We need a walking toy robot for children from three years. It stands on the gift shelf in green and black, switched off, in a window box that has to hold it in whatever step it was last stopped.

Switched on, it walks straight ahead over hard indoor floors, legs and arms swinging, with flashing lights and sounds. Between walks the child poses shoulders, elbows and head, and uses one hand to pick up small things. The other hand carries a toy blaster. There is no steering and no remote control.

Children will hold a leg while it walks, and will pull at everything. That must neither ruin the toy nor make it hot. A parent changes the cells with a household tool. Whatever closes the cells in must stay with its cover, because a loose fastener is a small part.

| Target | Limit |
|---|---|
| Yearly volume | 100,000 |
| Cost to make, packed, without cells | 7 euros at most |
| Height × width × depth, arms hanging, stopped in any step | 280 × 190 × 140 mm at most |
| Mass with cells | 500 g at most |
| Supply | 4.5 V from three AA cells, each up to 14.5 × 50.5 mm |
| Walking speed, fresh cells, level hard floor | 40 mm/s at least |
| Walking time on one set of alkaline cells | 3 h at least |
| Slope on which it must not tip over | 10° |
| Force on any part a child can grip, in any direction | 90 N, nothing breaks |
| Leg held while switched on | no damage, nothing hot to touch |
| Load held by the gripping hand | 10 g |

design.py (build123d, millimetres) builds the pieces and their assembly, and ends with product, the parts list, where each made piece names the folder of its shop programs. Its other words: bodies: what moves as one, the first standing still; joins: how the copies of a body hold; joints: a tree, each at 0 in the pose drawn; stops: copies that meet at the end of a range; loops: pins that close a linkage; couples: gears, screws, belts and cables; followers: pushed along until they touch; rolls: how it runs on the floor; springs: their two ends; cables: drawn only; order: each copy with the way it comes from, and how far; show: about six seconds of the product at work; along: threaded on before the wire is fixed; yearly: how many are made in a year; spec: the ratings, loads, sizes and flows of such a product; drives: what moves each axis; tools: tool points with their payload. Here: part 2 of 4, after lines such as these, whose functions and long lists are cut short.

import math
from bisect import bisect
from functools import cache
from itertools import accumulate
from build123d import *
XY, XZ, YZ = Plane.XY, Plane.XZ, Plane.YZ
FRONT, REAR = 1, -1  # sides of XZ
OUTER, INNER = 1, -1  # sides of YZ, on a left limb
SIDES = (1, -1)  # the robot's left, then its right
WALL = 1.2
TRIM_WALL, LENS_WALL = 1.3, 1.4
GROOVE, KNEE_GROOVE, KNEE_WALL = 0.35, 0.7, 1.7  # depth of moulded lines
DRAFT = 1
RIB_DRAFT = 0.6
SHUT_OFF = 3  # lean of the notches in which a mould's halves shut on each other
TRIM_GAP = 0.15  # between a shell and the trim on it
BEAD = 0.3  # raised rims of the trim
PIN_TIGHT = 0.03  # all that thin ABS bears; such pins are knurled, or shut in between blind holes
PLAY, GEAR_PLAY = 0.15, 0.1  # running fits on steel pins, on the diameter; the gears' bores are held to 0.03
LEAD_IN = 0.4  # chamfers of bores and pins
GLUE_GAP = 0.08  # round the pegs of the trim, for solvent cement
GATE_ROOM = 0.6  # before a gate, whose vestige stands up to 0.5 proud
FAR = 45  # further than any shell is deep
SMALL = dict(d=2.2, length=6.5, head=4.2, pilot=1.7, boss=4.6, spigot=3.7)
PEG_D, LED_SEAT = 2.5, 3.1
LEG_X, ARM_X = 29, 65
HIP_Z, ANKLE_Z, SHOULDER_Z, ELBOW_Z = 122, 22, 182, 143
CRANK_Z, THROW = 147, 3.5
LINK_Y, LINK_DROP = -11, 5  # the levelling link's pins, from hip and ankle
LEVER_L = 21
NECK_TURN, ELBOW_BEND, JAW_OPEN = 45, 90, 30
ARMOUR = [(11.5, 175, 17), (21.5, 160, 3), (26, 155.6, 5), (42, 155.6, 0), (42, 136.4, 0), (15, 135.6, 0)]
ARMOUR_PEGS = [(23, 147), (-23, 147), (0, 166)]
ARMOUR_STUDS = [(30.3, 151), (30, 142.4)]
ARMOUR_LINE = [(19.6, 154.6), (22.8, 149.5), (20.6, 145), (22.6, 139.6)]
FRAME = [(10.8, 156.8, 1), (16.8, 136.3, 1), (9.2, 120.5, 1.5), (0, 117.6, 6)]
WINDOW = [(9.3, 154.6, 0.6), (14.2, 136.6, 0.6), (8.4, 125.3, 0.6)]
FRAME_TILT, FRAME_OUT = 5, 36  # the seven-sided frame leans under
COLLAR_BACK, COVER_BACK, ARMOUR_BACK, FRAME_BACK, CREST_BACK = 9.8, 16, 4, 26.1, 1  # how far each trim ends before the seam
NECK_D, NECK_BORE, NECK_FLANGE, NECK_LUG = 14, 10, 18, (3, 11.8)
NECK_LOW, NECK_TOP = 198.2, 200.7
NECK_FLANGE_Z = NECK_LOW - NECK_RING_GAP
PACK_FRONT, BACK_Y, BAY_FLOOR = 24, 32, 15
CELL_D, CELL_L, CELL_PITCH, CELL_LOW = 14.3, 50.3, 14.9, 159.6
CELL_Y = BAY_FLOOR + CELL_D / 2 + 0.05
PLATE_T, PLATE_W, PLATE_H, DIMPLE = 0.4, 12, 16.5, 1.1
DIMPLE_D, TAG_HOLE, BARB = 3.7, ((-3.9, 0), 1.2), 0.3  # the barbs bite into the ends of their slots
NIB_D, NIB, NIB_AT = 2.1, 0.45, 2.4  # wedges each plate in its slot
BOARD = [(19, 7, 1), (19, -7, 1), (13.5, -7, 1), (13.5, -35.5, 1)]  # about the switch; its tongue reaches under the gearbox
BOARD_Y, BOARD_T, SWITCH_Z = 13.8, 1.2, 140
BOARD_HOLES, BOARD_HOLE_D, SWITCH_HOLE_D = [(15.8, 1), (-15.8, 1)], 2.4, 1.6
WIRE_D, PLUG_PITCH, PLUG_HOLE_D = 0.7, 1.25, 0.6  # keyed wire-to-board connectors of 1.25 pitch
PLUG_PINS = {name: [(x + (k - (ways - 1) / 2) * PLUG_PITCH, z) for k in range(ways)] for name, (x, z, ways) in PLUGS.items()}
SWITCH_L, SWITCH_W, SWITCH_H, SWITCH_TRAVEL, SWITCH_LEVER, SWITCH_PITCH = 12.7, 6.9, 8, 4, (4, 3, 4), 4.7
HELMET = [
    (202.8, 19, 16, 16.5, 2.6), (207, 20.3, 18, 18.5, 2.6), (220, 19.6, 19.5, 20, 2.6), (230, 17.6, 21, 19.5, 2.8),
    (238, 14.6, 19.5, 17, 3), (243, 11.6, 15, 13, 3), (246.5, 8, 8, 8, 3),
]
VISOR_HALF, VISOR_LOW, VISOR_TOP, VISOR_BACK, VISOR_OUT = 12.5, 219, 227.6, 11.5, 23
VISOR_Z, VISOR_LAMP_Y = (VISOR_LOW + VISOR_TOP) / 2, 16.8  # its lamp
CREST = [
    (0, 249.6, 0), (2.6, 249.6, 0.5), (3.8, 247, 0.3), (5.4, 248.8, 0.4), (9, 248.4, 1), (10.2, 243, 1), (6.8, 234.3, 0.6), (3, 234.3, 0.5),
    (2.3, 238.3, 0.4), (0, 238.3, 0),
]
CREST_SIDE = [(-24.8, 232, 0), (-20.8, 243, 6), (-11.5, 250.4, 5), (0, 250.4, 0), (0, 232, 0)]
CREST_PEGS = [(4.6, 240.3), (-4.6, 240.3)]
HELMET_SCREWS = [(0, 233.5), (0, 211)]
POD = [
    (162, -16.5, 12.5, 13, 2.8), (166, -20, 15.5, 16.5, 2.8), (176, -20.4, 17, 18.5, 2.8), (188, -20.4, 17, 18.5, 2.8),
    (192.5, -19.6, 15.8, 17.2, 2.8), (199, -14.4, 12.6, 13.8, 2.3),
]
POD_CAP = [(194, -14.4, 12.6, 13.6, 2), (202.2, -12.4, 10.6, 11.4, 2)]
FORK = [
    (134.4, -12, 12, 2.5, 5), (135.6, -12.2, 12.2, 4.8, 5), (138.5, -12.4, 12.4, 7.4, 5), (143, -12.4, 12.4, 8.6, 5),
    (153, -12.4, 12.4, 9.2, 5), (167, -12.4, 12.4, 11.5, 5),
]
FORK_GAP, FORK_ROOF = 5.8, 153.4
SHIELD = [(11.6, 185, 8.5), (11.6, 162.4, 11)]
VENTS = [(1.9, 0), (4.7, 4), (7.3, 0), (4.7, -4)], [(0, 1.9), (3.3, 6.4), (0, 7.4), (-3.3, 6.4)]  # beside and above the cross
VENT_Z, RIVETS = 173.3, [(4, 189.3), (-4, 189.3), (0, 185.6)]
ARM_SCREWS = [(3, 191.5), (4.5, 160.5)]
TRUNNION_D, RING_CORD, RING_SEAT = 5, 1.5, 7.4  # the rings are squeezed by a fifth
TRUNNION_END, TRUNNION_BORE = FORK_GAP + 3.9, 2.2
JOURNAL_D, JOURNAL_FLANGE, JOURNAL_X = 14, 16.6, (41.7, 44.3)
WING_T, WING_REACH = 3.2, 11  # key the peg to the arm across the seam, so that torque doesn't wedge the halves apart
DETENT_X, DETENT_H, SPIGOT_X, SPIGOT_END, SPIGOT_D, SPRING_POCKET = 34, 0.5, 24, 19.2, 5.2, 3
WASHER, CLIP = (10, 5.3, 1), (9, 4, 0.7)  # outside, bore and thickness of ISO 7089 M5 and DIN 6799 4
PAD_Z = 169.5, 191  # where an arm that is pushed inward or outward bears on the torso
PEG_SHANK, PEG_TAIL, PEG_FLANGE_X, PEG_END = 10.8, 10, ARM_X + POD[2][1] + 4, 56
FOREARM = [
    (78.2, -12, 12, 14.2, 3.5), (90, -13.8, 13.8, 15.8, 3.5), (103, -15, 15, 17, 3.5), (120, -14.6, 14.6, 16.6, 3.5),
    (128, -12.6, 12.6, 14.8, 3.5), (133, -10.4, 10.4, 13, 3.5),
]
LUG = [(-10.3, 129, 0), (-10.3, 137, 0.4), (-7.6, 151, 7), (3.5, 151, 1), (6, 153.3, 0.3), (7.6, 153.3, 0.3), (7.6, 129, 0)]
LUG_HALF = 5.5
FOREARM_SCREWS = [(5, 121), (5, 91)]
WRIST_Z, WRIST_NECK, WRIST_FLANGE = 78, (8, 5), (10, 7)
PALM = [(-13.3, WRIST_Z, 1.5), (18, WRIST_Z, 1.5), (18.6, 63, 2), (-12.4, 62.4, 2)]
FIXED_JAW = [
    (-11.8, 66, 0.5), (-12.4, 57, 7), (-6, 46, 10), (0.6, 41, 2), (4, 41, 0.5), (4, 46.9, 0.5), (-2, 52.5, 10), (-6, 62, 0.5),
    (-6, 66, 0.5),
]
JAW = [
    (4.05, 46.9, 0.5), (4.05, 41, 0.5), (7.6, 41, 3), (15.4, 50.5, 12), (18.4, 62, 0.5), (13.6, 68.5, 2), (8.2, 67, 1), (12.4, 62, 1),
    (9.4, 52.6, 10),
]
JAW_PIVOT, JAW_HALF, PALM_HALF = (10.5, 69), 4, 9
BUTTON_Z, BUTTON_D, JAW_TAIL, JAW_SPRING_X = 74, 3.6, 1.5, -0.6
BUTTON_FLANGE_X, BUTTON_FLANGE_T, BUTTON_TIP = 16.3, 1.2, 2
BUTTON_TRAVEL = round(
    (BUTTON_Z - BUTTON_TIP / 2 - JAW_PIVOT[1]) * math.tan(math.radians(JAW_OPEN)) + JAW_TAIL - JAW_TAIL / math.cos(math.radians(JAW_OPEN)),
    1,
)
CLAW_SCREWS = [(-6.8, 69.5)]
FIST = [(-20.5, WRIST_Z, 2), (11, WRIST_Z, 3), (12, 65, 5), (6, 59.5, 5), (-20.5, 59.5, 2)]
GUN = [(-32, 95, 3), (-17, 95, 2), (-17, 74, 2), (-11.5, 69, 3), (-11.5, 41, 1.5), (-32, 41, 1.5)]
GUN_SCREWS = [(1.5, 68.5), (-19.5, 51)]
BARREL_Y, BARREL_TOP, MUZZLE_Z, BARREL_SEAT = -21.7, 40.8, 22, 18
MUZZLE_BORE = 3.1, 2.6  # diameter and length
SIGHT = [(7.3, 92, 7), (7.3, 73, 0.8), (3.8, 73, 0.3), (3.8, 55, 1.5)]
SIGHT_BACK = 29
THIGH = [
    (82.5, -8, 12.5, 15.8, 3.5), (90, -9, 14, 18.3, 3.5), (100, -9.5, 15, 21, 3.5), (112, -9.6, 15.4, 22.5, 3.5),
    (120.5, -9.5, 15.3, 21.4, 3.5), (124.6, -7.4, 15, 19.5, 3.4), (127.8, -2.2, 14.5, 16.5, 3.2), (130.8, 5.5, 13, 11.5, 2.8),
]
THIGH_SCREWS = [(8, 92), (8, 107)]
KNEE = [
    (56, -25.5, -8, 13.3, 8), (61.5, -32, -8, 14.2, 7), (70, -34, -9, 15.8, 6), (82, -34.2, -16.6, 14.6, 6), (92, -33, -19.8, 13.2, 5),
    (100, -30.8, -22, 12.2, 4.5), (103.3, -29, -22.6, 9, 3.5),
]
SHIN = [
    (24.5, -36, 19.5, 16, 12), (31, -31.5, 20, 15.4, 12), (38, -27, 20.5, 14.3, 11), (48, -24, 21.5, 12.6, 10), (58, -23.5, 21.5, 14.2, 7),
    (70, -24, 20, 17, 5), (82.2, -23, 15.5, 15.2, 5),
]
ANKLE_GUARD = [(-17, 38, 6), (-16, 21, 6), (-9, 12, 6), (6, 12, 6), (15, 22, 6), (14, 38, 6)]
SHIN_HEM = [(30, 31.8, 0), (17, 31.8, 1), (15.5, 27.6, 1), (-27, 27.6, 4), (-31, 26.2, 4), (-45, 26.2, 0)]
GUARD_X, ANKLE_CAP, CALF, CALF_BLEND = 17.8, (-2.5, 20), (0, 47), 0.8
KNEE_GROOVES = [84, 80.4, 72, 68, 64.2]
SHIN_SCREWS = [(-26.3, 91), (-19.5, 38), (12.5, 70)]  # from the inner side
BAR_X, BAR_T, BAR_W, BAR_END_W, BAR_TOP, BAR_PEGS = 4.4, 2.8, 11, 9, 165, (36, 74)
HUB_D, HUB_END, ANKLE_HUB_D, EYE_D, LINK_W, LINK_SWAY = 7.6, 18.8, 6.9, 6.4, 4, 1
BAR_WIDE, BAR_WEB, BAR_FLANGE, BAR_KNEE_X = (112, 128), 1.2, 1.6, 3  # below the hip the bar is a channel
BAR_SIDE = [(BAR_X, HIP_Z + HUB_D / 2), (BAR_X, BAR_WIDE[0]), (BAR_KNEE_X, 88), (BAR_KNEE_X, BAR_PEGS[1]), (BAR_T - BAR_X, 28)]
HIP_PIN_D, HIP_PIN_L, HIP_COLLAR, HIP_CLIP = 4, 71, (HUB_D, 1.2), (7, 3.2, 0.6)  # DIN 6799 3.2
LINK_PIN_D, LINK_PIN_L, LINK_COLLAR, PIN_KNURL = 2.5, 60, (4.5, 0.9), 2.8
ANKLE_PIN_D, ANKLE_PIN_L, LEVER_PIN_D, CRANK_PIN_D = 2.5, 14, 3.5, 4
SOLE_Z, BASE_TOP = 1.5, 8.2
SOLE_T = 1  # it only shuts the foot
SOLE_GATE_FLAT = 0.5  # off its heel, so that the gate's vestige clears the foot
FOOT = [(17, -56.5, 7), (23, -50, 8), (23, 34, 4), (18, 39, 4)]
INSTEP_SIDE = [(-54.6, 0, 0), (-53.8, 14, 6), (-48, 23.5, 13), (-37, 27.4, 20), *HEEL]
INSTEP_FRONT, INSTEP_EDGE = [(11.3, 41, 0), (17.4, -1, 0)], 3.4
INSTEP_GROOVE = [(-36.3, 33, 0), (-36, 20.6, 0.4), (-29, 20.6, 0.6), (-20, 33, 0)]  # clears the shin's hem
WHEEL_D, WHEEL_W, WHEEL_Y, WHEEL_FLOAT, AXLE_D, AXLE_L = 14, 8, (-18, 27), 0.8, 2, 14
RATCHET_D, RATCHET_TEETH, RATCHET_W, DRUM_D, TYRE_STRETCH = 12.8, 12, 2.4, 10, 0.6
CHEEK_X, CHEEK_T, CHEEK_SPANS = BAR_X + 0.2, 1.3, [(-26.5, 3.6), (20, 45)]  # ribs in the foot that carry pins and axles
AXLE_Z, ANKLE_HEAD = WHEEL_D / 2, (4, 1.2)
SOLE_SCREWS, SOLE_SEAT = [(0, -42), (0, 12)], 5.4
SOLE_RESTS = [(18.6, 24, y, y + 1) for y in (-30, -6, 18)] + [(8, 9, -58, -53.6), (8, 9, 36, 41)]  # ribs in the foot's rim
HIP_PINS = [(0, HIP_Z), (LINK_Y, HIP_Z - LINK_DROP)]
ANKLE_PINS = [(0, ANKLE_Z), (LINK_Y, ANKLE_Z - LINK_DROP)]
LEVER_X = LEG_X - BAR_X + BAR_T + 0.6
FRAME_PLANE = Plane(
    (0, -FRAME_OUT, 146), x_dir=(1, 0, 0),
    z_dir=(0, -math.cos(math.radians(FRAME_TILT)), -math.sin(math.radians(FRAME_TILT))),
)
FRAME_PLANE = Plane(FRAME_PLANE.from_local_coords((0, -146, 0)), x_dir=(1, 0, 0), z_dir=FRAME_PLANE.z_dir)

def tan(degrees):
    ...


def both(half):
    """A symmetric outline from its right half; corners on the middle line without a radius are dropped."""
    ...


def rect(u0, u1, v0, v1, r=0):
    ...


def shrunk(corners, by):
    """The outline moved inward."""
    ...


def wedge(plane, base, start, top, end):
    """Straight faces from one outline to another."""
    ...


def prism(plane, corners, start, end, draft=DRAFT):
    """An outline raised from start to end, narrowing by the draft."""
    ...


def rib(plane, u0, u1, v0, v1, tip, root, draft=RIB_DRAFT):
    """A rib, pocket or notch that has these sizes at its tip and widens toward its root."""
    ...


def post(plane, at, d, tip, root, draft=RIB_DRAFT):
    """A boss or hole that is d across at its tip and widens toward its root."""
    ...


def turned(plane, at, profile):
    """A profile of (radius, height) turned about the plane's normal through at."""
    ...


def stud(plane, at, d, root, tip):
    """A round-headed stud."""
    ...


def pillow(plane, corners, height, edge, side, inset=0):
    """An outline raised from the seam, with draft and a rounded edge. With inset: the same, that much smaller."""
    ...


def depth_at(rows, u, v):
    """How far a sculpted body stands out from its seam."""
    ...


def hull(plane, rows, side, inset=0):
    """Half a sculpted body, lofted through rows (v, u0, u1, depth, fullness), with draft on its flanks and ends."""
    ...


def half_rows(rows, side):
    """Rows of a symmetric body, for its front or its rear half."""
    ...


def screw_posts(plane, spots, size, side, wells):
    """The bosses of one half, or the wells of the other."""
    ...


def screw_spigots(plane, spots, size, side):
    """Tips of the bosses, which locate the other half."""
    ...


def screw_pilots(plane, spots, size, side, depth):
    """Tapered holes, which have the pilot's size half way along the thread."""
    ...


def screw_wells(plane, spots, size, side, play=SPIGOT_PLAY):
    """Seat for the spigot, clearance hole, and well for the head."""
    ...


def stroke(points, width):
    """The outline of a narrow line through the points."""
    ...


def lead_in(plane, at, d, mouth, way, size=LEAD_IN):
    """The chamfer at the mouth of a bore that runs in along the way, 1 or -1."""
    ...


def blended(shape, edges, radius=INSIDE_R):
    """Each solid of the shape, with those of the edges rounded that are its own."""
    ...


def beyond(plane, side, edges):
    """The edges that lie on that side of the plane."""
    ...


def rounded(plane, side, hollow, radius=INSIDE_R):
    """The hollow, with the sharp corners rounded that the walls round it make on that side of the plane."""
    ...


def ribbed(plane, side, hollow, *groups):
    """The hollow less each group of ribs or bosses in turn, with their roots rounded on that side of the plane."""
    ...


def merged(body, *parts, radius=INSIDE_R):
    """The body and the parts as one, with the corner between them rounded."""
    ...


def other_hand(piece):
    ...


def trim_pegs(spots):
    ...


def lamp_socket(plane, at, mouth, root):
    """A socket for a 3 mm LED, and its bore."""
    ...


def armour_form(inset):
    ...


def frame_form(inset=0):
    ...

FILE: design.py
@cache
def make_belly_armour():
    brows = [both([(9, 172.3, 14), (14.4, 166, 0.6), (8.6, 163.8, 20)]), both([(8.6, 162.7, 20), (14.8, 164.9, 0.3), (10.8, 159.2, 12)])]
    beads = [prism(XZ, stroke([(s * u, v) for u, v in ARMOUR_LINE], 1), 2, FAR + 1, 0) for s in SIDES]
    field = prism(XZ, shrunk(both(ARMOUR), 1.1), 3, FAR).cut(*[prism(XZ, brow, 2, FAR + 1, 0) for brow in brows], *beads)
    with BuildPart() as armour:
        add(armour_form(-TRIM_GAP - TRIM_WALL - BEAD) & prism(XZ, both(ARMOUR), ARMOUR_BACK, FAR))
        add(field.cut(armour_form(0.3 - TRIM_GAP - TRIM_WALL)), mode=Mode.SUBTRACT)  # leaves a raised rim, brows and beads
        add(frame_form() & prism(XZ, rect(-30, 30, 110, 170), FRAME_BACK, FAR, 0))  # seven-sided frame
        add([stud(XZ, (s * u, v), 5.8, 12, 25.6) for u, v in ARMOUR_STUDS for s in SIDES])
        add(armour_form(-TRIM_GAP).fuse(frame_form(TRIM_WALL)).cut(*trim_pegs(ARMOUR_PEGS)), mode=Mode.SUBTRACT)
        # the studs are hollow
        add([post(XZ, (s * u, v), 3.2, 23.4, 10) for u, v in ARMOUR_STUDS for s in SIDES], mode=Mode.SUBTRACT)
        add(prism(FRAME_PLANE, both(WINDOW), 0.5, -TRIM_WALL - 0.5, FRAME_TILT + 3), mode=Mode.SUBTRACT)
    return armour.part


@cache
def make_belly_panel():
    """Lies on XY, face up."""
    with BuildPart() as panel:
        # it ends short of the frame's tip, which leaves room for the gate's vestige
        add(prism(XY, shrunk(both(FRAME[:-1]), TRIM_WALL + 0.08), TRIM_WALL, 0, -3))
        add(prism(XY, rect(-3.6, 3.6, 127, 153.4, 0.6), TRIM_WALL, TRIM_WALL + 0.9, 10))  # middle rib
        add([prism(XY, rect(s * 4.8, s * 6, 128.5, 152.5), TRIM_WALL, TRIM_WALL + 0.5, 10) for s in SIDES])  # side ribs
        add([prism(XY, rect(-2.5, 2.5, z, z + 1), TRIM_WALL + 0.4, TRIM_WALL + 2, 0) for z in (146, 148.2, 150.4)], mode=Mode.SUBTRACT)  # slits
    return panel.part


def contact_blank(cells):
    """The flat of a contact plate: u from the bay's floor up, v from its first cell."""
    low, top = -PLATE_W / 2, (cells - 1) * CELL_PITCH + PLATE_W / 2
    tag = [(0, 1.5, 0.3), (-5.5, 1.5, 1), (-5.5, -1.5, 1), (0, -1.5, 0.3)] if cells == 1 else []
    barb = lambda v, s: [(3, v - s * 0.25, 0.3), (5, v + s * BARB, 0.2), (5.4, v - s * 0.25, 0.2)]
    return [
        (0, low + 0.25, 0.8), *barb(low, -1), (PLATE_H, low + 0.25, 0.8), (PLATE_H, top - 0.25, 0.8), *barb(top, 1)[::-1],
        (0, top - 0.25, 0.8), *tag,
    ]


def contact_bumps(cells):
    """Place, diameter and height of the dimples, which meet the cells or seat the springs, and of the nibs."""
    kinds = (CELL_Y - BAY_FLOOR, DIMPLE_D, DIMPLE), (NIB_AT, NIB_D, NIB)
    return [((u, k * CELL_PITCH), d, high) for k in range(cells) for u, d, high in kinds]


def contact_plate(cells):
    cone = lambda at, d, high, z: turned(XY, at, [(0, z - 0.2), (d / 2 + 0.2, z - 0.2), (d / 2 - high, z + high), (0, z + high)])
    with BuildPart() as plate:
        add(prism(XY, contact_blank(cells), 0, PLATE_T, 0))
        add([cone(*bump, PLATE_T) for bump in contact_bumps(cells)])
        add([cone(*bump, 0) for bump in contact_bumps(cells)], mode=Mode.SUBTRACT)
        if cells == 1:
            add(post(XY, *TAG_HOLE, -1, 1, 0), mode=Mode.SUBTRACT)
    return plate.part


def make_end_contact():
    return contact_plate(1)


def make_bridge_contact():
    return contact_plate(2)


def on_board(x, z):
    """A place in the torso, in the board's own axes."""
    return -x, z - SWITCH_Z


def make_board():
    with BuildPart() as board:
        add(prism(XY, both(BOARD), 0, BOARD_T, 0))
        with Locations(*BOARD_HOLES):
            Cylinder(BOARD_HOLE_D / 2, 10, mode=Mode.SUBTRACT)
        with GridLocations(SWITCH_PITCH, 0, 3, 1):
            Cylinder(SWITCH_HOLE_D / 2, 10, mode=Mode.SUBTRACT)
        with Locations(*[on_board(*pin) for pins in PLUG_PINS.values() for pin in pins]):
            Cylinder(PLUG_HOLE_D / 2, 10, mode=Mode.SUBTRACT)
    return board.part


# ---------------------------------------------------------------- head


@cache
def helmet_form(side, inset=0):
    dome = hull(XZ, half_rows(HELMET, side), side, inset)
    if side == REAR:
        return dome
    facet = lambda base, top, out: wedge(XZ, shrunk(both(base), inset), 9, shrunk(both(top), inset * 0.6), out - inset)
    brow = facet([(13.8, 237, 1), (16.8, VISOR_TOP - 0.5, 1)], [(6.2, 233, 0.6), (7.2, VISOR_TOP + 0.4, 0.6)], 25.2)
    jaw = facet([(17, VISOR_LOW + 0.5, 1), (16, 203.4, 2)], [(7.2, VISOR_LOW - 0.4, 0.6), (5.4, 204.2, 1)], 24.5)
    return dome.fuse(brow, jaw)


def neck(side):
    """Half of the flanged collar that turns in the torso; a foam washer on its lower flange gives the friction."""
    r, flange, low, top = NECK_D / 2, NECK_FLANGE / 2, NECK_FLANGE_Z, HELMET[0][0] + 1
    profile = [
        (0, low - 1.7), (5, low - 1.7), (flange, low - 1.55), (flange, low - 0.05), (r, low), (r, NECK_TOP + 0.03),
        (flange, NECK_TOP + 0.1), (flange, top), (0, top),
    ]
    return turned(XY, (0, 0), profile) & prism(XZ, rect(-20, 20, 190, 210), 0, side * FAR, 0)


def neck_bore():
    return post(XY, (0, 0), NECK_BORE, NECK_FLANGE_Z - 3, HELMET[0][0] + 3, 0)


def helmet_ear(side):
    return [
        pillow(XZ, [(s * 15.5, 228, 1), (s * 20.6, 224, 2), (s * 21.4, 208, 2), (s * 17.8, 205, 1), (s * 17.4, 216, 0)], 7, 1.2, side)
        for s in SIDES
    ]


def visor_window():
    return rib(XZ, -VISOR_HALF - 0.1, VISOR_HALF + 0.1, VISOR_LOW, VISOR_TOP, VISOR_BACK - 3, FAR)


def visor_seats():
    """A bar behind the window, which leaves a seat for the visor's tab at each side."""
    return rib(XZ, -22, 22, VISOR_LOW + 1, VISOR_TOP - 1, VISOR_BACK, FAR, SHUT_OFF)


@cache
def make_helmet_front():
    helmet = half_rows(HELMET, FRONT)
    inside = screw_posts(XZ, HELMET_SCREWS, SMALL, FRONT, False) + [
        post(XZ, at, PEG_D + 2.2, depth_at(helmet, *at) - 5, FAR) for at in CREST_PEGS
    ]
    cheeks = [wedge(XZ, rect(s * 13.4, s * 19.3, 206, 224.8, 2), 4, rect(s * 14.4, s * 18, 207, 223.5, 1.5), 16.5) for s in SIDES]
    with BuildPart() as shell:
        add(helmet_form(FRONT))
        # cheeks, ears, neck and mouth guard
        add(cheeks + helmet_ear(FRONT) + [neck(FRONT), prism(XZ, both([(2.6, 213.5, 0.5), (4.2, 205.2, 0.5)]), 24, 25.7, 12)])
        add(helmet_form(FRONT, WALL).cut(*inside, visor_seats()), mode=Mode.SUBTRACT)
        add(screw_spigots(XZ, HELMET_SCREWS, SMALL, FRONT))
        add([visor_window(), neck_bore(), *screw_pilots(XZ, HELMET_SCREWS, SMALL, FRONT, 14)], mode=Mode.SUBTRACT)
        add([post(XZ, at, PEG_D + GLUE_GAP, depth_at(helmet, *at) - 6, FAR, 0) for at in CREST_PEGS], mode=Mode.SUBTRACT)
        slits = [rect(u - 0.45, u + 0.45, 206.4, 212) for u in (-1.4, 1.4)]
        add(
            [prism(XZ, slit, 25.1, FAR, 0) for slit in slits] + [
                prism(XZ, rect(s * 15.2, s * 17.2, z, z + 1.2), 15.9, FAR, 0) for s in SIDES for z in (209.5, 212.5, 215.5, 218.5)
            ],
            mode=Mode.SUBTRACT,
        )
    return shell.part


@cache
def make_helmet_rear():
    props = [(s * (VISOR_HALF - 0.2), VISOR_Z) for s in SIDES]
    half, reach = NECK_LUG
    with BuildPart() as shell:
        add(helmet_form(REAR))
        # ears, neck and its stop lug
        add(helmet_ear(REAR) + [neck(REAR), prism(XZ, rect(-half, half, NECK_FLANGE_Z - 1.5, NECK_FLANGE_Z - 0.2), -reach, -NECK_D / 2, 0)])
        add(
            helmet_form(REAR, WALL).cut(*screw_posts(XZ, HELMET_SCREWS, SMALL, REAR, True), *[post(XZ, at, 3.4, 1, -FAR) for at in props]),
            mode=Mode.SUBTRACT,
        )
        add([post(XZ, at, 2.8, VISOR_BACK - LENS_WALL - 0.03, -1) for at in props])  # hold the visor in
        add([neck_bore(), *screw_wells(XZ, HELMET_SCREWS, SMALL, REAR)], mode=Mode.SUBTRACT)
    return shell.part


def visor_form(inset=0):
    edge = lambda half, by: rect(-half + by, half - by, VISOR_LOW + 0.05 + inset, VISOR_TOP - 0.05 - inset)
    skirt = wedge(XZ, edge(VISOR_HALF, inset), VISOR_BACK - LENS_WALL - inset, shrunk(edge(VISOR_HALF, inset), 0.1), 16.5 - inset / 3)
    return skirt.fuse(wedge(
        XZ, shrunk(edge(VISOR_HALF, inset), 0.1), 16.5 - inset / 3, shrunk(edge(6.8, inset / 3), 0.2), VISOR_OUT - inset,
    ))


@cache
def make_visor():
    bore = lamp_socket(XZ, (0, VISOR_Z), VISOR_LAMP_Y, VISOR_OUT)[1]
    hollow = visor_form(LENS_WALL).cut(rib(XZ, -2.7, 2.7, VISOR_LOW, VISOR_TOP, VISOR_LAMP_Y, FAR))
    with BuildPart() as visor:
        add(visor_form())
        # tabs
        add(prism(XZ, rect(-VISOR_HALF - 1.8, VISOR_HALF + 1.8, VISOR_LOW + 1.5, VISOR_TOP - 1.5), VISOR_BACK - LENS_WALL, VISOR_BACK, 0))
        add(rounded(XZ.offset(VISOR_BACK), FRONT, hollow, LENS_WALL / 2), mode=Mode.SUBTRACT)
        add(bore, mode=Mode.SUBTRACT)
    return visor.part


@cache
def make_crest():
    pegs = [post(XZ, at, PEG_D, depth_at(half_rows(HELMET, FRONT), *at) - 4.5, FAR, 0) for at in CREST_PEGS]
    with BuildPart() as crest:
        add(prism(XZ, both(CREST), CREST_BACK, 26, RIB_DRAFT) & prism(YZ, CREST_SIDE, -15, 15, 0))
        add(helmet_form(FRONT, -TRIM_GAP).cut(*pegs), mode=Mode.SUBTRACT)
    return crest.part


# ---------------------------------------------------------------- arms


def fork_slot(side, inset=0):
    half = FORK_GAP + inset
    return rib(XZ, -half, half, 120, FORK_ROOF + inset, -side, side * 14)


@cache
def upper_arm_form(side, inset=0):
    parts = [
        hull(XZ, POD_CAP, side, inset),
        hull(XZ, FORK, side, inset).cut(
            fork_slot(side) if inset <= 0 else prism(
                XZ,
                rect(-FORK_GAP - inset, FORK_GAP + inset, 120, FORK_ROOF + inset),
                -side, side * 14, -RIB_DRAFT,
            )
        ),
    ]
    if side == FRONT:
        parts.append(pillow(XZ, both(SHIELD), 20.8, 3, side, inset))
    return hull(XZ, POD, side, inset).fuse(*parts)


def upper_arm_notches(side):
    """Seats of the shoulder peg, and of the elbow's trunnions and friction rings."""
    ring_end, bearing_end, tail = FORK_GAP + RING_CORD + 0.2, TRUNNION_END + 0.3, PEG_END - ARM_X
    seats = [
        (0, 0), (RING_SEAT / 2, 0), (RING_SEAT / 2, ring_end), (TRUNNION_D / 2 + 0.1, ring_end + 0.1), (TRUNNION_D / 2 + 0.1, bearing_end),
        (0, bearing_end),
    ]
    seats = seats[2:] + [(r, -h) for r, h in seats[:1:-1]]
    return [
        turned(YZ, (0, ELBOW_Z), seats),
        post(YZ, (0, SHOULDER_Z), PEG_TAIL, POD[2][1] - 1, tail, 0),  # the screws draw both seats tight on the peg
        rib(XZ, tail - 3, tail, SHOULDER_Z - WING_T / 2, SHOULDER_Z + WING_T / 2, side * (WING_REACH + GATE_ROOM), -side),
    ]


def upper_arm(side):
    tips = [rib(XZ, s * (FORK_GAP + 0.5), s * 14, 130, ELBOW_Z + 5, -side, side * 14) for s in SIDES]  # the prongs' tips carry the elbow
    land = rib(XZ, -24, POD[2][1] + 2.2, SHOULDER_Z - 8.5, SHOULDER_Z + 8.5, -side, side * 14)  # carries the peg's neck
    # A box of ribs carries the peg's tail and wings, and backs the wall where it bears on the torso.
    tail, room = PEG_END - ARM_X - 0.8, upper_arm_form(side, WALL)
    box = rib(XZ, -24, tail, PAD_Z[0] - WALL / 2, PAD_Z[1] + WALL / 2, -side, side * FAR)
    pocket = room & prism(XZ, rect(-26, tail - 1.3, PAD_Z[0] + WALL / 2, PAD_Z[1] - WALL / 2), -side, side * 30, RIB_DRAFT)
    bosses = [[boss] for boss in screw_posts(XZ, ARM_SCREWS, SMALL, side, side == REAR)]
    hollow = ribbed(XZ, side, rounded(XY.offset(POD_CAP[0][0] + WALL * 2), 1, room), [box], tips, *bosses)
    with BuildPart() as shell:
        add(upper_arm_form(side))
        add([pillow(XZ, rect(12, 19.8, z - 2.8, z + 2.8, 2.4), 7, 1.6, side) for z in (176, 186)])  # ribs on the outer side
        if side == FRONT:
            # riveted plate
            add([prism(XZ, both([(8, 193, 1.5), (8.6, 182.6, 1.5)]), 14, 20.2, 5), *[stud(XZ, at, 2.2, 19, 21.5) for at in RIVETS]])
        add([hollow, rounded(XZ, side, pocket.cut(land))], mode=Mode.SUBTRACT)
        add(upper_arm_notches(side), mode=Mode.SUBTRACT)
        if side == FRONT:
            vents = [[(s * u, VENT_Z + s * v, 0.4) for u, v in vent] for vent in VENTS for s in SIDES]
            add(screw_spigots(XZ, ARM_SCREWS, SMALL, side))
            add([prism(XZ, vent, 15, FAR, 0) for vent in vents] + screw_pilots(XZ, ARM_SCREWS, SMALL, side, 8), mode=Mode.SUBTRACT)
        else:
            add(screw_wells(XZ, ARM_SCREWS, SMALL, side), mode=Mode.SUBTRACT)
    return shell.part


@cache
def make_left_upper_arm_front():
    return upper_arm(FRONT)


@cache
def make_left_upper_arm_rear():
    return upper_arm(REAR)


def make_right_upper_arm_front():
    return other_hand(make_left_upper_arm_front())


def make_right_upper_arm_rear():
    return other_hand(make_left_upper_arm_rear())


def detent(x, half, grow=0):
    """Crossed ridges of 90 degrees on the shoulder's axis, lower than the lever's gap to the leg bar: the arm clicks in hanging and level."""
    foot, top = DETENT_H + 0.7 + grow, x - DETENT_H - grow
    ridge = prism(XZ, [(x + 0.4, foot, 0), (x + 0.4, -foot, 0), (top, -0.3, 0), (top, 0.3, 0)], -half, half, 0)
    return ridge.fuse(ridge.rotate(Axis.X, 90))


def peg_bore():
    """Cores the peg from its outer end; the spigot stays solid."""
    step = DETENT_X + 1.8
    return turned(YZ, (0, 0), [(0, step), (3.6, step), (3.85, PEG_END + 1), (0, PEG_END + 1)])


@cache
def make_shoulder_peg():
    inner, outer = JOURNAL_X
    r, shank, tail, flange = JOURNAL_D / 2, PEG_SHANK / 2, PEG_TAIL / 2, PEG_FLANGE_X - 1.7
    spigot, groove, seat = SPIGOT_D / 2, CLIP[1] / 2, SPIGOT_X - WASHER[2]
    profile = [(0, SPIGOT_END), (spigot - 0.3, SPIGOT_END), (spigot, SPIGOT_END + 0.3), (spigot, seat - CLIP[2] - 0.05)]
    profile += [(groove, seat - CLIP[2]), (groove, seat + 0.1), (spigot, seat + 0.15)]  # groove for the clip
    profile += [(spigot, DETENT_X), (shank, DETENT_X + 0.05), (shank, inner - 1.9)]
    profile += [  # runs in the torso
        (JOURNAL_FLANGE / 2, inner - 1.75), (JOURNAL_FLANGE / 2, inner - 0.25), (r, inner - 0.15), (r, outer + 0.05), (tail, outer + 0.15),
    ]
    # is trapped in the upper arm
    profile += [(tail, flange), (7.4, flange + 0.1), (7.4, PEG_FLANGE_X - 0.15), (tail, PEG_FLANGE_X), (tail, PEG_END - 0.1), (0, PEG_END)]
    wing = [(PEG_FLANGE_X - 0.5, 0, 0), (PEG_FLANGE_X - 0.5, 7, 0), (PEG_END - 3.5, WING_REACH, 1), (PEG_END - 0.3, WING_REACH, 0.5), (PEG_END - 0.3, 0, 0)]
    with BuildPart() as peg:
        add(turned(YZ, (0, 0), profile))
        add([prism(XY, [(x, s * y, r) for x, y, r in wing], -WING_T / 2, WING_T / 2, 0) for s in SIDES])
        add([detent(DETENT_X, 5.1)])
        add(peg_bore(), mode=Mode.SUBTRACT)
    return peg.part


@cache
def make_arm_lever():
    r, tip = LEVER_PIN_D / 2, LEG_X - BAR_X
    pin = [(0, tip), (r - LEAD_IN, tip), (r, tip + LEAD_IN), (r, LEVER_X + 1), (0, LEVER_X + 1)]
    with BuildPart() as lever:
        add(prism(YZ, [(5, 0, 0), (3.3, -LEVER_L - 2.9, 2.8), (-3.3, -LEVER_L - 2.9, 2.8), (-5, 0, 0)], LEVER_X, LEVER_X + 2.4))
        # hub and drive pin
        add([post(YZ, (0, 0), 10.8, DETENT_X, LEVER_X), turned(YZ, (0, -LEVER_L), pin)])
        add(
            [
                post(YZ, (0, 0), SPIGOT_D + 0.2, LEVER_X, DETENT_X + 1, 0),
                post(YZ, (0, 0), 7.8, LEVER_X + SPRING_POCKET, LEVER_X - 1),
                detent(DETENT_X, 7, 0.02),
            ],
            mode=Mode.SUBTRACT,
        )
    return lever.part


@cache
def forearm_hull(side, inset=0):
    return hull(YZ, FOREARM, side, inset)


@cache
def forearm_form(side, inset=0):
    return forearm_hull(side, inset).fuse(prism(
        YZ,
        LUG if not inset else shrunk([LUG[0], LUG[1], LUG[2], (7.6, 151, 1), LUG[-1]], inset),
        -side * 0.3 * (inset > 0),
        side * (LUG_HALF - inset),
    ))


def forearm_notches(side):
    """The wrist's opening and the hollow of the trunnion."""
    x, y = WRIST_NECK
    return [
        rib(YZ, -y - 0.05, y + 0.05, WRIST_Z - 1, WRIST_Z + 3, side * (x + 0.05), -side, SHUT_OFF),
        post(YZ, (0, ELBOW_Z), TRUNNION_BORE, side * (TRUNNION_END - 1.4), side * 2),
    ]


def forearm(side):
    top = FOREARM[-1][0]
    roof = [rib(YZ, -20, 20, top - 2.4, top, side * (LUG_HALF - WALL - 0.7), side * FAR)]  # thicker under the lug
    roof.append(rib(YZ, -20, 20, top - 1, ELBOW_Z + 3, side * (LUG_HALF - WALL - 0.7), side * FAR))
    stop = rib(YZ, -20, LUG[0][0] + 2.8, top - 3, top + 6, -side, side * 16)  # behind the elbow's stop
    room = forearm_form(side, WALL)
    room = blended(room, beyond(YZ, side, room.faces().sort_by(Axis.Z)[0].edges()))  # corner of the wrist's wall
    hollow = ribbed(YZ, side, room, screw_posts(YZ, FOREARM_SCREWS, SMALL, side, side == INNER), [stop])
    plates = [
        prism(YZ, rect(-20, -6, 81, 108), 0, side * 7.5),
        prism(YZ, rect(-20, -6, 123.5, 130.5), 0, side * 8),
        *[prism(YZ, rect(-20, -6, z, z + 1.6), 0, side * 11) for z in (111, 114.8, 118.6)],
    ]
    if side == OUTER:
        plates.append(prism(YZ, both([(8.5, 124, 6), (7, 85, 5)]), 10, FAR))
    with BuildPart() as shell:
        add(forearm_form(side))
        add(forearm_hull(side, -0.8) & Compound(plates))  # raised plates and ribs
        add(turned(  # trunnion
            YZ, (0, ELBOW_Z),
            [
                (0, side * 4.5), (TRUNNION_D / 2, side * 4.5), (TRUNNION_D / 2, side * (TRUNNION_END - LEAD_IN)),
                (TRUNNION_D / 2 - LEAD_IN, side * TRUNNION_END), (0, side * TRUNNION_END),
            ],
        ))
        if side == OUTER:
            add(stud(YZ, (-6, 114), 7, 13, 19.2))
        add(hollow.cut(*roof), mode=Mode.SUBTRACT)
        add(forearm_notches(side), mode=Mode.SUBTRACT)
        if side == OUTER:
            add(screw_spigots(YZ, FOREARM_SCREWS, SMALL, side))
            add(screw_pilots(YZ, FOREARM_SCREWS, SMALL, side, 13), mode=Mode.SUBTRACT)
        else:
            add(screw_wells(YZ, FOREARM_SCREWS, SMALL, side), mode=Mode.SUBTRACT)
    return shell.part


@cache
def make_left_forearm_outer():
    return forearm(OUTER)


@cache
def make_left_forearm_inner():
    return forearm(INNER)


def make_right_forearm_outer():
    return other_hand(make_left_forearm_outer())


def make_right_forearm_inner():
    return other_hand(make_left_forearm_inner())


def wrist(plane, side):
    """Half of the neck and flange by which the forearm traps a hand."""
    (neck_u, neck_w), (flange_u, flange_w) = [size if plane == XZ else size[::-1] for size in (WRIST_NECK, WRIST_FLANGE)]
    low = FOREARM[0][0] + WALL + 0.2
    return [
        prism(plane, rect(-neck_u, neck_u, WRIST_Z - 1, low + 1), 0, side * neck_w),
        prism(plane, rect(-flange_u, flange_u, low, low + 1.7), 0, side * flange_w),
    ]


def wrist_bore(plane, side, low):
    u, w = WRIST_NECK if plane == XZ else WRIST_NECK[::-1]
    return prism(plane, rect(WALL - u, u - WALL, low, WRIST_Z + 5), -side * 0.3, side * (w - WALL), SHUT_OFF)

@cache
def claw_form(side, inset=0):
    return pillow(XZ, PALM, PALM_HALF, 2.4, side, inset).fuse(pillow(XZ, FIXED_JAW, 5.5, 0.9, side, inset))


def swung(point, angle):
    """A point of the jaw, when that is opened by the angle."""
    return Vector(*JAW_PIVOT) + (Vector(*point[:2]) - Vector(*JAW_PIVOT)).rotate(Axis.Z, angle)


def claw_notches(side):
    """The jaw's mouth, the button's hole and the hollow wrist."""
    mouth = [(7.5, 60, 0), (23, 60, 0), (23, swung(JAW[4], JAW_OPEN).Y + 1.8, 0), (7.5, swung(JAW[4], JAW_OPEN).Y + 1.8, 0)]
    return [
        prism(XZ, mouth, side * (JAW_HALF + 0.2), -side, -SHUT_OFF),
        post(YZ, (0, BUTTON_Z), BUTTON_D + 0.3, 15.5, 20, 0),
        wrist_bore(XZ, side, WRIST_Z + 0.1),
    ]


def claw(side):
    inside = screw_posts(XZ, CLAW_SCREWS, SMALL, side, side == REAR)
    inside += [  # boss of the pin, seat of the spring
        post(XZ, JAW_PIVOT, 5, side * (JAW_HALF + 0.2), side * FAR),
        rib(XZ, JAW_SPRING_X - 1.4, JAW_SPRING_X + 2.5, BUTTON_Z - 3.1, WRIST_Z, -side, side * FAR),
    ]
    inside.append(rib(XZ, BUTTON_FLANGE_X, 20, BUTTON_Z - 3.5, WRIST_Z, -side, side * FAR))  # guides the button
    with BuildPart() as shell:
        add(claw_form(side))
        add([*wrist(XZ, side), stud(XZ, JAW_PIVOT, 4.6, side * 7.8, side * (PALM_HALF + 1.6))])
        add(claw_form(side, WALL).cut(*inside), mode=Mode.SUBTRACT)
        add(
            claw_notches(side) + [
                post(YZ, (0, BUTTON_Z), 3.9, JAW_SPRING_X, 4, 0),
                post(XZ, JAW_PIVOT, AXLE_D - side * PIN_TIGHT, side * (AXLE_L / 2 + 0.2), 0, 0),
            ],
            mode=Mode.SUBTRACT,
        )
        if side == FRONT:
            add(screw_spigots(XZ, CLAW_SCREWS, SMALL, side))
            add(
                screw_pilots(XZ, CLAW_SCREWS, SMALL, side, 6.5) + [
                    prism(XZ, rect(u, u + 0.8, 65.5, 75), PALM_HALF - GROOVE, FAR, 0) for u in (-2.5, 4.5)
                ],
                mode=Mode.SUBTRACT,
            )
        else:
            add(screw_wells(XZ, CLAW_SCREWS, SMALL, side), mode=Mode.SUBTRACT)
    return shell.part


def make_claw_front():
    return claw(FRONT)


def make_claw_rear():
    return claw(REAR)


def jaw_pocket():
    return prism(
        XZ,
        [(5.6, 45.6, 0.4), (7.2, 43.6, 0.5), (13.8, 51.4, 8), (16.4, 61, 0.5), (14, 61.2, 0.5), (11, 51.8, 10)],
        WALL - JAW_HALF + 4.4, -JAW_HALF - 1, -DRAFT,
    )


def make_claw_jaw():
    u, v = JAW_PIVOT
    with BuildPart() as jaw:
        for side in (FRONT, REAR):
            add([prism(XZ, JAW, 0, side * JAW_HALF, 2), post(XZ, JAW_PIVOT, 6, side * JAW_HALF, 0, 2)])
            add(prism(XZ, rect(u - JAW_TAIL, u + JAW_TAIL, v, BUTTON_Z + JAW_TAIL, JAW_TAIL - 0.02), 0, side * 2.8, 0))
        add(turned(YZ, (0, BUTTON_Z), [(0, u - JAW_TAIL - 1.2), (0.7, u - JAW_TAIL - 1.2), (1.1, u), (0, u)]))  # seat of the spring
        add([post(XZ, JAW_PIVOT, AXLE_D + PLAY, -FAR, FAR, 0), jaw_pocket()], mode=Mode.SUBTRACT)
    return jaw.part


def make_claw_button():
    face = JAW_PIVOT[0] + JAW_TAIL
    with BuildPart() as button:
        add(prism(YZ, rect(-2.8, 2.8, -2.9, 2, 0.6), BUTTON_FLANGE_X - 0.02, BUTTON_FLANGE_X - BUTTON_FLANGE_T, 0))
        add([
            post(YZ, (0, 0), BUTTON_TIP, face, BUTTON_FLANGE_X - 1),
            post(YZ, (0, 0), BUTTON_D - 0.1, 18.4 + BUTTON_TRAVEL, BUTTON_FLANGE_X - 1),
        ])
    return button.part


@cache
def blaster_form(side, inset=0):
    stock = pillow(
        YZ,
        [(-29, 113, 1.5), (-17.3, 113, 1.5), (-17.3, 88, 1), (-30.5, 88, 1), (-30.5, 106, 1), (-29, 107.4, 1)],
        7.3, 1.2, side, inset,
    )
    return pillow(YZ, GUN, 10, 4.6, side, inset).fuse(pillow(YZ, FIST, 14.5, 4, side, inset), stock)


def blaster_notches(side):
    return [
        wrist_bore(YZ, side, WRIST_Z - 3),
        post(XY, (0, BARREL_Y), BARREL_SEAT - 2 * WALL - 0.4, BARREL_TOP - 6, BARREL_TOP + 3, 0),
        prism(XZ, shrunk(both(SIGHT), -0.12), SIGHT_BACK - 0.1, 35, 0),
    ]


def blaster(side):
    inside = screw_posts(YZ, GUN_SCREWS, SMALL, side, side == OUTER) + [rib(
        YZ, 0.05 - SIGHT_BACK, 1.3 - SIGHT_BACK, 57, 71, side * 2, side * FAR,
    )]
    r, low = BARREL_SEAT / 2 - 0.05, BARREL_TOP - 4.5
    with BuildPart() as shell:
        add(blaster_form(side))
        add([  # wrist, and spigot for the barrel
            *wrist(YZ, side),
            turned(
                XY, (0, BARREL_Y),
                [(0, low), (r - 0.4, low), (r - 0.1, low + 0.4), (r, BARREL_TOP + 1), (0, BARREL_TOP + 1)],
            ) & prism(YZ, rect(-40, 0, 30, 50), 0, side * FAR, 0),
        ])
        add([prism(YZ, rect(-14, 7, z, z + 3.4, 1.6), side * 12, side * 15.2, 8) for z in (62.8, 67, 71.2) if side == INNER])  # fingers
        add([prism(YZ, rect(-26, -17, z, z + 1.4, 0.6), side * 9, side * 10.6, 8) for z in (58, 61, 64) if side == INNER])  # grip ribs
        add(blaster_form(side, WALL).cut(*inside), mode=Mode.SUBTRACT)
        add(blaster_notches(side), mode=Mode.SUBTRACT)
        if side == INNER:
            add(screw_spigots(YZ, GUN_SCREWS, SMALL, side))
            add(screw_pilots(YZ, GUN_SCREWS, SMALL, side, 7.5), mode=Mode.SUBTRACT)
        else:
            add(screw_wells(YZ, GUN_SCREWS, SMALL, side), mode=Mode.SUBTRACT)
    return shell.part


def make_blaster_left():
    return blaster(OUTER)


def make_blaster_right():
    return blaster(INNER)


@cache
def sight_form(inset=0):
    base = XZ.offset(SIGHT_BACK)
    (wide, top, round_end), (_, step, _), _, (narrow, low, _) = SIGHT
    return pillow(
        base, both([(wide, top, round_end), (wide, step, 0.8)]), 10, 5.5, FRONT, inset,
    ).fuse(pillow(base, rect(-narrow, narrow, low, step + 6, 1.5), 7.5, 2, FRONT, inset))


def make_blaster_sight():
    with BuildPart() as sight:
        add(sight_form())
        add(prism(XZ, rect(-5.2, 5.2, SIGHT[3][1] - 1.6, SIGHT[1][1] + 1, 1), SIGHT_BACK, -GUN[0][0] - WALL - 0.2, 0))  # flange
        add(sight_form(LENS_WALL), mode=Mode.SUBTRACT)
    return sight.part


def barrel_bore():
    r, (muzzle, long) = BARREL_SEAT / 2, MUZZLE_BORE
    return turned(
        XY, (0, 0),
        [
            (0, MUZZLE_Z - 1), (muzzle / 2, MUZZLE_Z - 1), (muzzle / 2, MUZZLE_Z + long), (5, MUZZLE_Z + long), (7.2, MUZZLE_Z + 5),
            (8.2, BARREL_TOP - 5.2), (r - 0.05, BARREL_TOP - 4.8), (r + 0.05, BARREL_TOP + 1), (0, BARREL_TOP + 1),
        ],
    )


def make_blaster_barrel():
    profile = [(0, BARREL_TOP + 0.1), (9, BARREL_TOP + 0.1), (10.7, BARREL_TOP), (10.8, BARREL_TOP - 4.2)]
    for k, r in enumerate((10.6, 10.3, 9.9)):  # cooling rings
        z = BARREL_TOP - 5.6 - 3.4 * k
        profile += [(r - 0.8, z + 0.5), (r - 0.85, z), (r, z - 0.6), (r - 0.1, z - 2.2)]
    profile += [(8.8, MUZZLE_Z + 2.8), (6.5, MUZZLE_Z + 0.8), (3.2, MUZZLE_Z), (0, MUZZLE_Z)]
    with BuildPart() as barrel:
        add(turned(XY, (0, 0), profile))
        add(barrel_bore(), mode=Mode.SUBTRACT)
    return barrel.part


# ---------------------------------------------------------------- legs

@cache
def thigh_form(side, inset=0):
    return hull(XZ, THIGH, side, inset)


def bar_half(z):
    """Half the leg bar's width at a height below the hip."""
    low = ANKLE_Z - BAR_END_W / 2
    return (BAR_END_W + (BAR_W - BAR_END_W) * min((z - low) / (BAR_WIDE[0] - low), 1)) / 2


def thigh_notches(side):
    """Ways for the bar, the link and the hip pins, and a window in the end that the shin hides."""
    reach = side * (BAR_W / 2 + 0.05 if side == REAR else -LINK_Y + LINK_W / 2 + LINK_SWAY)
    low = HIP_Z - (HUB_D / 2 + 0.15 + reach * tan(SHUT_OFF) if side == REAR else LINK_DROP + 3.5)
    cuts = [
        rib(XZ, -BAR_X - 0.1, BAR_KNEE_X + 0.1, 80, 87, side * (bar_half(84) + 0.05), -side, SHUT_OFF),
        rib(XZ, -12, BAR_T - BAR_X + 0.1, low, 134, reach, -side, SHUT_OFF),
        rib(XZ, 5.5, 10, 80, 85, side * 11, -side, SHUT_OFF),
        rib(XZ, -3, BAR_X + 0.1, BAR_WIDE[0], BAR_SIDE[0][1] + 0.05, side * (BAR_W / 2 - 0.05), -side),
    ]
    return cuts + [rib(XZ, -BAR_X - 0.05, BAR_T - BAR_X + 0.1, 80, 87, reach, -side, SHUT_OFF)] * (side == FRONT)


def thigh(side):
    # a saddle grips the bar's hub
    inside = screw_posts(XZ, THIGH_SCREWS, SMALL, side, side == REAR) + [rib(XZ, 1.8, 3, HIP_Z - 7.5, 135, -side, side * FAR)]
    with BuildPart() as shell:
        add(thigh_form(side))
        add(thigh_form(side, WALL).cut(*inside), mode=Mode.SUBTRACT)
        add(thigh_notches(side), mode=Mode.SUBTRACT)
        if side == FRONT:
            add(screw_spigots(XZ, THIGH_SCREWS, SMALL, side))
            add(screw_pilots(XZ, THIGH_SCREWS, SMALL, side, 14), mode=Mode.SUBTRACT)
        else:
            add(screw_wells(XZ, THIGH_SCREWS, SMALL, side), mode=Mode.SUBTRACT)
    return shell.part


@cache
def make_left_thigh_front():
    return thigh(FRONT)


@cache
def make_left_thigh_rear():
    return thigh(REAR)


def make_right_thigh_front():
    return other_hand(make_left_thigh_front())


def make_right_thigh_rear():
    return other_hand(make_left_thigh_rear())


@cache
def knee_form(side, inset=0):
    return hull(YZ, KNEE, side, inset)


def calf(side, inset):
    """The oval bulge on each side of the shin."""
    y, z = CALF
    profile = Edge.make_ellipse(18 - inset, 13 - inset, Plane((side * 9.4, y, z), x_dir=(0, 0, 1), z_dir=(1, 0, 0)), 0, 180)
    return Solid.revolve(Face(Wire([profile, Edge.make_line(profile @ 1, profile @ 0)])), 180, Axis((side * 9.4, y, z), (0, 0, side)))


@cache
def shin_form(side, inset=0):
    cap = turned(
        YZ, ANKLE_CAP,
        [
            (0, side * 12), (7 - inset, side * 12), (6.7 - inset, side * (22.3 - inset)), (5.4 - inset, side * (23.6 - inset)),
            (0, side * (24 - inset)),
        ],
    )
    body, bulge = hull(YZ, SHIN, side, inset), calf(side, inset)
    parts = [knee_form(side, inset * KNEE_WALL / WALL), pillow(YZ, ANKLE_GUARD, GUARD_X, 1, side, inset), cap]
    return body.fuse(bulge, *parts) if inset else merged(body, bulge, radius=CALF_BLEND).fuse(*parts)


def shin_notches(side):
    """Openings for the foot, and for bar and link; a window in the end that the thigh hides."""
    # the hem falls 3 degrees from the seam
    cuts = [prism(YZ, shrunk([(-45, 5, 0), (30, 5, 0), *SHIN_HEM], -0.45), -side, side * (GUARD_X - WALL + 0.1), SHUT_OFF)]
    if side == INNER:
        cuts.append(rib(YZ, LINK_Y - LINK_W / 2 - LINK_SWAY, bar_half(82) + 0.2, 78, 86, -BAR_X - 0.2, 1, SHUT_OFF))
    else:
        cuts.append(rib(YZ, -12, 11.5, 79, 85, 9.5, -1, SHUT_OFF))
    return cuts


def shin(side):
    face = BAR_T - BAR_X if side == OUTER else -BAR_X
    pads = [(0, z) for z in BAR_PEGS]
    hollow = ribbed(YZ, side, rounded(YZ, side, shin_form(side, WALL)), screw_posts(YZ, SHIN_SCREWS, SMALL, side, side == INNER))
    grooves = [prism(YZ, rect(-40, -24.5, z - 0.65, z + 0.65), side * 4.5, side * 20, -DRAFT) for z in KNEE_GROOVES]
    with BuildPart() as shell:
        add(shin_form(side))
        add(knee_form(side, -0.7) & prism(YZ, rect(-40, -25.5, 94.5, 106), 0, side * 4.6, 3))  # tab on the knee
        add(hull(YZ, SHIN, side, -0.6) & prism(YZ, rect(-40, -24, 22, 32.5), 0, side * 4.6, 3))  # tab on the hem
        add(Compound(grooves).cut(knee_form(side, KNEE_GROOVE)), mode=Mode.SUBTRACT)
        add(hollow.cut(*[post(YZ, at, 3.6, face, side * FAR) for at in pads]), mode=Mode.SUBTRACT)
        add(shin_notches(side), mode=Mode.SUBTRACT)
        if side == OUTER:
            add(
                screw_spigots(YZ, SHIN_SCREWS, SMALL, side) + [
                    turned(
                        YZ, at,
                        [(0, 0.5 - BAR_X), (1, 0.5 - BAR_X), (PEG_D / 2, 0.8 - BAR_X), (PEG_D / 2, face), (1.7, face), (1.7, 1), (0, 1)],
                    )
                    for at in pads
                ]
            )
            add(screw_pilots(YZ, SHIN_SCREWS, SMALL, side, 9), mode=Mode.SUBTRACT)
        else:
            add(screw_wells(YZ, SHIN_SCREWS, SMALL, side), mode=Mode.SUBTRACT)
    return shell.part


@cache
def make_left_shin_outer():
    return shin(OUTER)


@cache
def make_left_shin_inner():
    return shin(INNER)


def make_right_shin_outer():
    return other_hand(make_left_shin_outer())


def make_right_shin_inner():
    return other_hand(make_left_shin_inner())


def bar_outline():
    end, wide = BAR_END_W / 2, BAR_W / 2
    return both([(end, BAR_TOP, 1.2), (wide, BAR_WIDE[1], 0), (wide, BAR_WIDE[0], 0), (end, ANKLE_Z - end, end - 0.2)])


def make_leg_bar():
    """Flat where it passes the torso's slot, and a channel below the hip, which bears 70 N sideways at the foot."""
    face, hub_end, fork = BAR_T - BAR_X, HUB_END - LEG_X, LEVER_PIN_D / 2 + 0.1
    side = [(-BAR_X, 0), (-BAR_X, BAR_TOP + 1), (face, BAR_TOP + 1), (face, BAR_SIDE[0][1] + 0.1), *BAR_SIDE, (face, 0)]
    hollow = lambda low, top: both([(bar_half(z) - BAR_FLANGE - 0.15, z, 2) for z in (top, low)])
    with BuildPart() as bar:
        add(prism(YZ, bar_outline(), -BAR_X, BAR_X + 1) & prism(XZ, [(x, z, 0) for x, z in side], -BAR_W, BAR_W, 0))
        add(prism(YZ, hollow(BAR_SIDE[-1][1] - 1, HIP_Z - HUB_D / 2), BAR_WEB - BAR_X, BAR_X + 1, -DRAFT), mode=Mode.SUBTRACT)
        add([rib(YZ, -bar_half(z) + 1, bar_half(z) - 1, z - 2.8, z + 2.8, face, 0.5 - BAR_X) for z in BAR_PEGS])  # seats for the shin
        add([post(YZ, (0, HIP_Z), HUB_D - 0.1, hub_end, -BAR_X), post(YZ, (0, ANKLE_Z), ANKLE_HUB_D, BAR_X, -BAR_X + 1)])  # hubs
        add(
            [
                post(YZ, (0, HIP_Z), HIP_PIN_D + PLAY, -FAR, FAR, 0), lead_in(YZ, (0, HIP_Z), HIP_PIN_D + PLAY, hub_end, 1),
                post(YZ, (0, ANKLE_Z), ANKLE_PIN_D + PLAY, -BAR_X, BAR_X), lead_in(YZ, (0, ANKLE_Z), ANKLE_PIN_D + PLAY + 0.2, BAR_X, -1),
            ],
            mode=Mode.SUBTRACT,
        )
        with BuildSketch(YZ):
            with Locations(*[(0, z) for z in BAR_PEGS]):
                Circle((PEG_D + PLAY) / 2)
            with Locations((0, CRANK_Z)):  # slot for the crank's pin
                SlotCenterToCenter(2 * THROW + 0.6, CRANK_PIN_D + 0.2, rotation=90)
            with Locations((0, SHOULDER_Z - LEVER_L + 4.5)):  # fork for the arm lever's pin
                SlotCenterToCenter(10, 2 * fork, rotation=90)
            with Locations((0, BAR_TOP)):  # its lead-in
                RegularPolygon(fork + 0.7, 4)
        extrude(amount=10, both=True, mode=Mode.SUBTRACT)
    return bar.part


def link_lead_in():
    return lead_in(YZ, (0, HIP_PINS[1][1]), LINK_PIN_D + PLAY, -BAR_X, 1, 0.8)


def make_levelling_link():
    top, low = HIP_PINS[1][1], ANKLE_PINS[1][1]
    with BuildPart() as link:
        add(prism(YZ, rect(-LINK_W / 2, LINK_W / 2, low, top), -BAR_X, BAR_T - BAR_X))
        add([post(YZ, (0, top), EYE_D, 0.8, -BAR_X), post(YZ, (0, low), EYE_D - 0.4, BAR_X, -BAR_X)])
        add([post(YZ, (0, z), d + PLAY, -BAR_X, BAR_X) for z, d in ((top, LINK_PIN_D), (low, ANKLE_PIN_D))], mode=Mode.SUBTRACT)
        add([link_lead_in(), lead_in(YZ, (0, low), ANKLE_PIN_D + PLAY + 0.2, BAR_X, -1)], mode=Mode.SUBTRACT)
    return link.part


@cache
def instep_form(inset=0):
    with BuildPart() as instep:
        add(prism(YZ, shrunk(INSTEP_SIDE, inset), -20, 20, 0) & prism(XZ, shrunk(both(INSTEP_FRONT), inset), -60, 60, 0))
        fillet([e for e in instep.edges() if e.center().Z > 3 and abs(e.center().X) > 1], INSTEP_EDGE - inset)
        add(prism(YZ, shrunk(INSTEP_GROOVE, -inset), -20, 20, 0), mode=Mode.SUBTRACT)
    return instep.part


@cache
def foot_form(inset=0):
    platform = pillow(XY.offset(SOLE_Z), both(FOOT), BASE_TOP - SOLE_Z, 1.4, 1, inset)
    instep = instep_form(inset) & prism(XY, rect(-30, 30, -60, 40), SOLE_Z + 2, FAR, 0)
    return platform.fuse(instep) if inset else merged(platform, instep)


def ankle_slot():
    return rib(XY, 0.2 - CHEEK_X, CHEEK_X - 0.2, LINK_Y - 4.4, BAR_END_W / 2 + 1.4, FAR, 24)


def ankle_holes():
    r, seat = (ANKLE_PIN_D - PIN_TIGHT) / 2, CHEEK_X + CHEEK_T + 0.6
    return [turned(YZ, at, [(0, -8), (r, -8), (r, seat), (2.2, seat), (2.4, 20), (0, 20)]) for at in ANKLE_PINS]


@cache
def make_left_foot():
    cheeks = [
        prism(XY, rect(s * (CHEEK_X + 0.25), s * (CHEEK_X + CHEEK_T), front, rear, 0.4), AXLE_Z - AXLE_D / 2, FAR, -RIB_DRAFT)
        for s in SIDES for front, rear in CHEEK_SPANS
    ]
    # shorter behind the front axle
    cheeks = [cheek.cut(prism(YZ, [(-13.2, 0, 0), (8, 0, 0), (8, 13.2, 0), (-12.6, 13.2, 1.5)], -8, 8, 0)) for cheek in cheeks]
    rim, bosses = XY.offset(SOLE_Z), [post(XY, at, SMALL["boss"], SOLE_SEAT, FAR) for at in SOLE_SCREWS]
    hollow = ribbed(rim, 1, rounded(rim, 1, foot_form(WALL)), *[[cheek] for cheek in cheeks], bosses)
    inside = [  # fixed teeth
        rib(XY, -CHEEK_X - 0.5, RATCHET_W - WHEEL_W / 2 - 0.6, y - RATCHET_D / 2 - 1.5, y - RATCHET_D / 2 - 0.25, AXLE_Z + 0.85, FAR)
        for y in WHEEL_Y
    ]
    inside += [  # pads round the ankle pins
        prism(
            YZ,
            [(y - 2.4, z - 2.4, 0), (y + 2.4, z - 2.4, 0), (y + 2.8, FAR, 0), (y - 2.8, FAR, 0)],
            CHEEK_X + 0.5, CHEEK_X + CHEEK_T + 0.6, 0,
        )
        for y, z in ANKLE_PINS
    ]
    inside += [rib(XY, s * u0, s * u1, v0, v1, SOLE_Z + SOLE_T + 0.02, FAR) for u0, u1, v0, v1 in SOLE_RESTS for s in SIDES]
    lines = [
        rect(-6, 6, y, y + 0.9) for y in (-46.8, -44.6, -42.4, -40.2)
    ] + [rect(s * 7, s * 7.8, -47.5, -38.5) for s in SIDES] + [rect(-0.35, 0.35, -52.6, -48.3)]
    lines += [rect(s * 1.2, s * 11, -51.4, -50.7) for s in SIDES]
    with BuildPart() as foot:
        add(foot_form())
        add(pillow(XY.offset(SOLE_Z), rect(22, 26, -42, -34, 1.5), 4, 1.2, 1))  # lug on the outer edge
        add(Compound([prism(XY, line, 10, FAR, 0) for line in lines]).cut(instep_form(GROOVE)), mode=Mode.SUBTRACT)  # grooves on the toe
        add(hollow.cut(*inside), mode=Mode.SUBTRACT)
        slots = [
            prism(YZ, rect(y - WHEEL_FLOAT - AXLE_D / 2 - 0.08, y + AXLE_D / 2 + 0.08, 3, AXLE_Z + AXLE_D / 2 + 0.06, 0.6), -8, 8, 0)
            for y in WHEEL_Y
        ]
        add([ankle_slot(), *ankle_holes(), *slots, *screw_pilots(XY.offset(SOLE_SEAT), SOLE_SCREWS, SMALL, 1, 16)], mode=Mode.SUBTRACT)
    return foot.part


def make_right_foot():
    return other_hand(make_left_foot())


def make_sole():
    top, head, edge = SOLE_Z + SOLE_T, SOLE_SEAT - 1.5, shrunk(both(FOOT), WALL + 0.2)
    heel = max(v for _, v, _ in edge) - SOLE_GATE_FLAT
    with BuildPart() as sole:
        add(prism(XY, [(u, min(v, heel), r) for u, v, r in edge], SOLE_Z, top))
        add([post(XY, at, SMALL["head"] + 2.8, SOLE_SEAT, top - 0.5) for at in SOLE_SCREWS])
        add([  # close the axles' slots
            rib(XY, s * (CHEEK_X + 0.2), s * (CHEEK_X + CHEEK_T + 0.1), y - 5, y + 4, AXLE_Z - AXLE_D / 2 - 0.25, top - 0.5)
            for y in WHEEL_Y for s in SIDES
        ])
        add([  # keep the axles in
            rib(XY, s * (AXLE_L / 2 + 0.2), s * (AXLE_L / 2 + 1.3), y - 3.5, y + 2.5, AXLE_Z + AXLE_D / 2, top - 0.5)
            for y in WHEEL_Y for s in SIDES
        ])
        add(  # windows for the wheels
            [prism(XY, rect(-WHEEL_W / 2 - 0.4, WHEEL_W / 2 + 0.4, y - 6.4 - WHEEL_FLOAT, y + 6.4, 0.5), 0, top + 0.1, 0) for y in WHEEL_Y],
            mode=Mode.SUBTRACT,
        )
        add(
            [
                turned(XY, at, [(0, 0), (SMALL["head"] / 2 + 0.3, 0), (SMALL["head"] / 2 + 0.2, head), (1.25, head), (1.25, 7), (0, 7)])
                for at in SOLE_SCREWS
            ],
            mode=Mode.SUBTRACT,
        )
    return sole.part


def cogs(count, outside, root, land):
    """An outline with even, blunt teeth."""
    steps = [(-0.5 + land / 2, root), (-land / 2, outside), (land / 2, outside), (0.5 - land / 2, root)]
    return [
        (d / 2 * math.sin(2 * math.pi * (k + at) / count), d / 2 * math.cos(2 * math.pi * (k + at) / count), 0)
        for k in range(count) for at, d in steps
    ]


def make_ratchet_wheel():
    half = WHEEL_W / 2
    with BuildPart() as wheel:
        add(prism(YZ, cogs(RATCHET_TEETH, RATCHET_D, DRUM_D + 0.6, 0.3), -half, RATCHET_W - half, 0))
        add(post(YZ, (0, 0), DRUM_D, half, RATCHET_W - half))
        add(
            [
                turned(YZ, (0, 0), [(2.3, 1.6 - half), (3.5, 1.6 - half), (3.6, half + 1), (2.2, half + 1)]),
                post(YZ, (0, 0), AXLE_D + PLAY, -FAR, FAR, 0),
            ],
            mode=Mode.SUBTRACT,
        )
    return wheel.part


def make_tyre():
    with BuildPart() as tyre:
        add(prism(YZ, cogs(20, WHEEL_D, WHEEL_D - 0.7, 0.4), RATCHET_W - WHEEL_W / 2, WHEEL_W / 2 - 0.2, 0))
        add(post(YZ, (0, 0), DRUM_D - TYRE_STRETCH, FAR, -FAR, 0), mode=Mode.SUBTRACT)
    return tyre.part


def make_ankle_pin():
    with BuildPart() as pin:
        add(turned(XY, (0, 0), ankle_pin_profile()))
    return pin.part
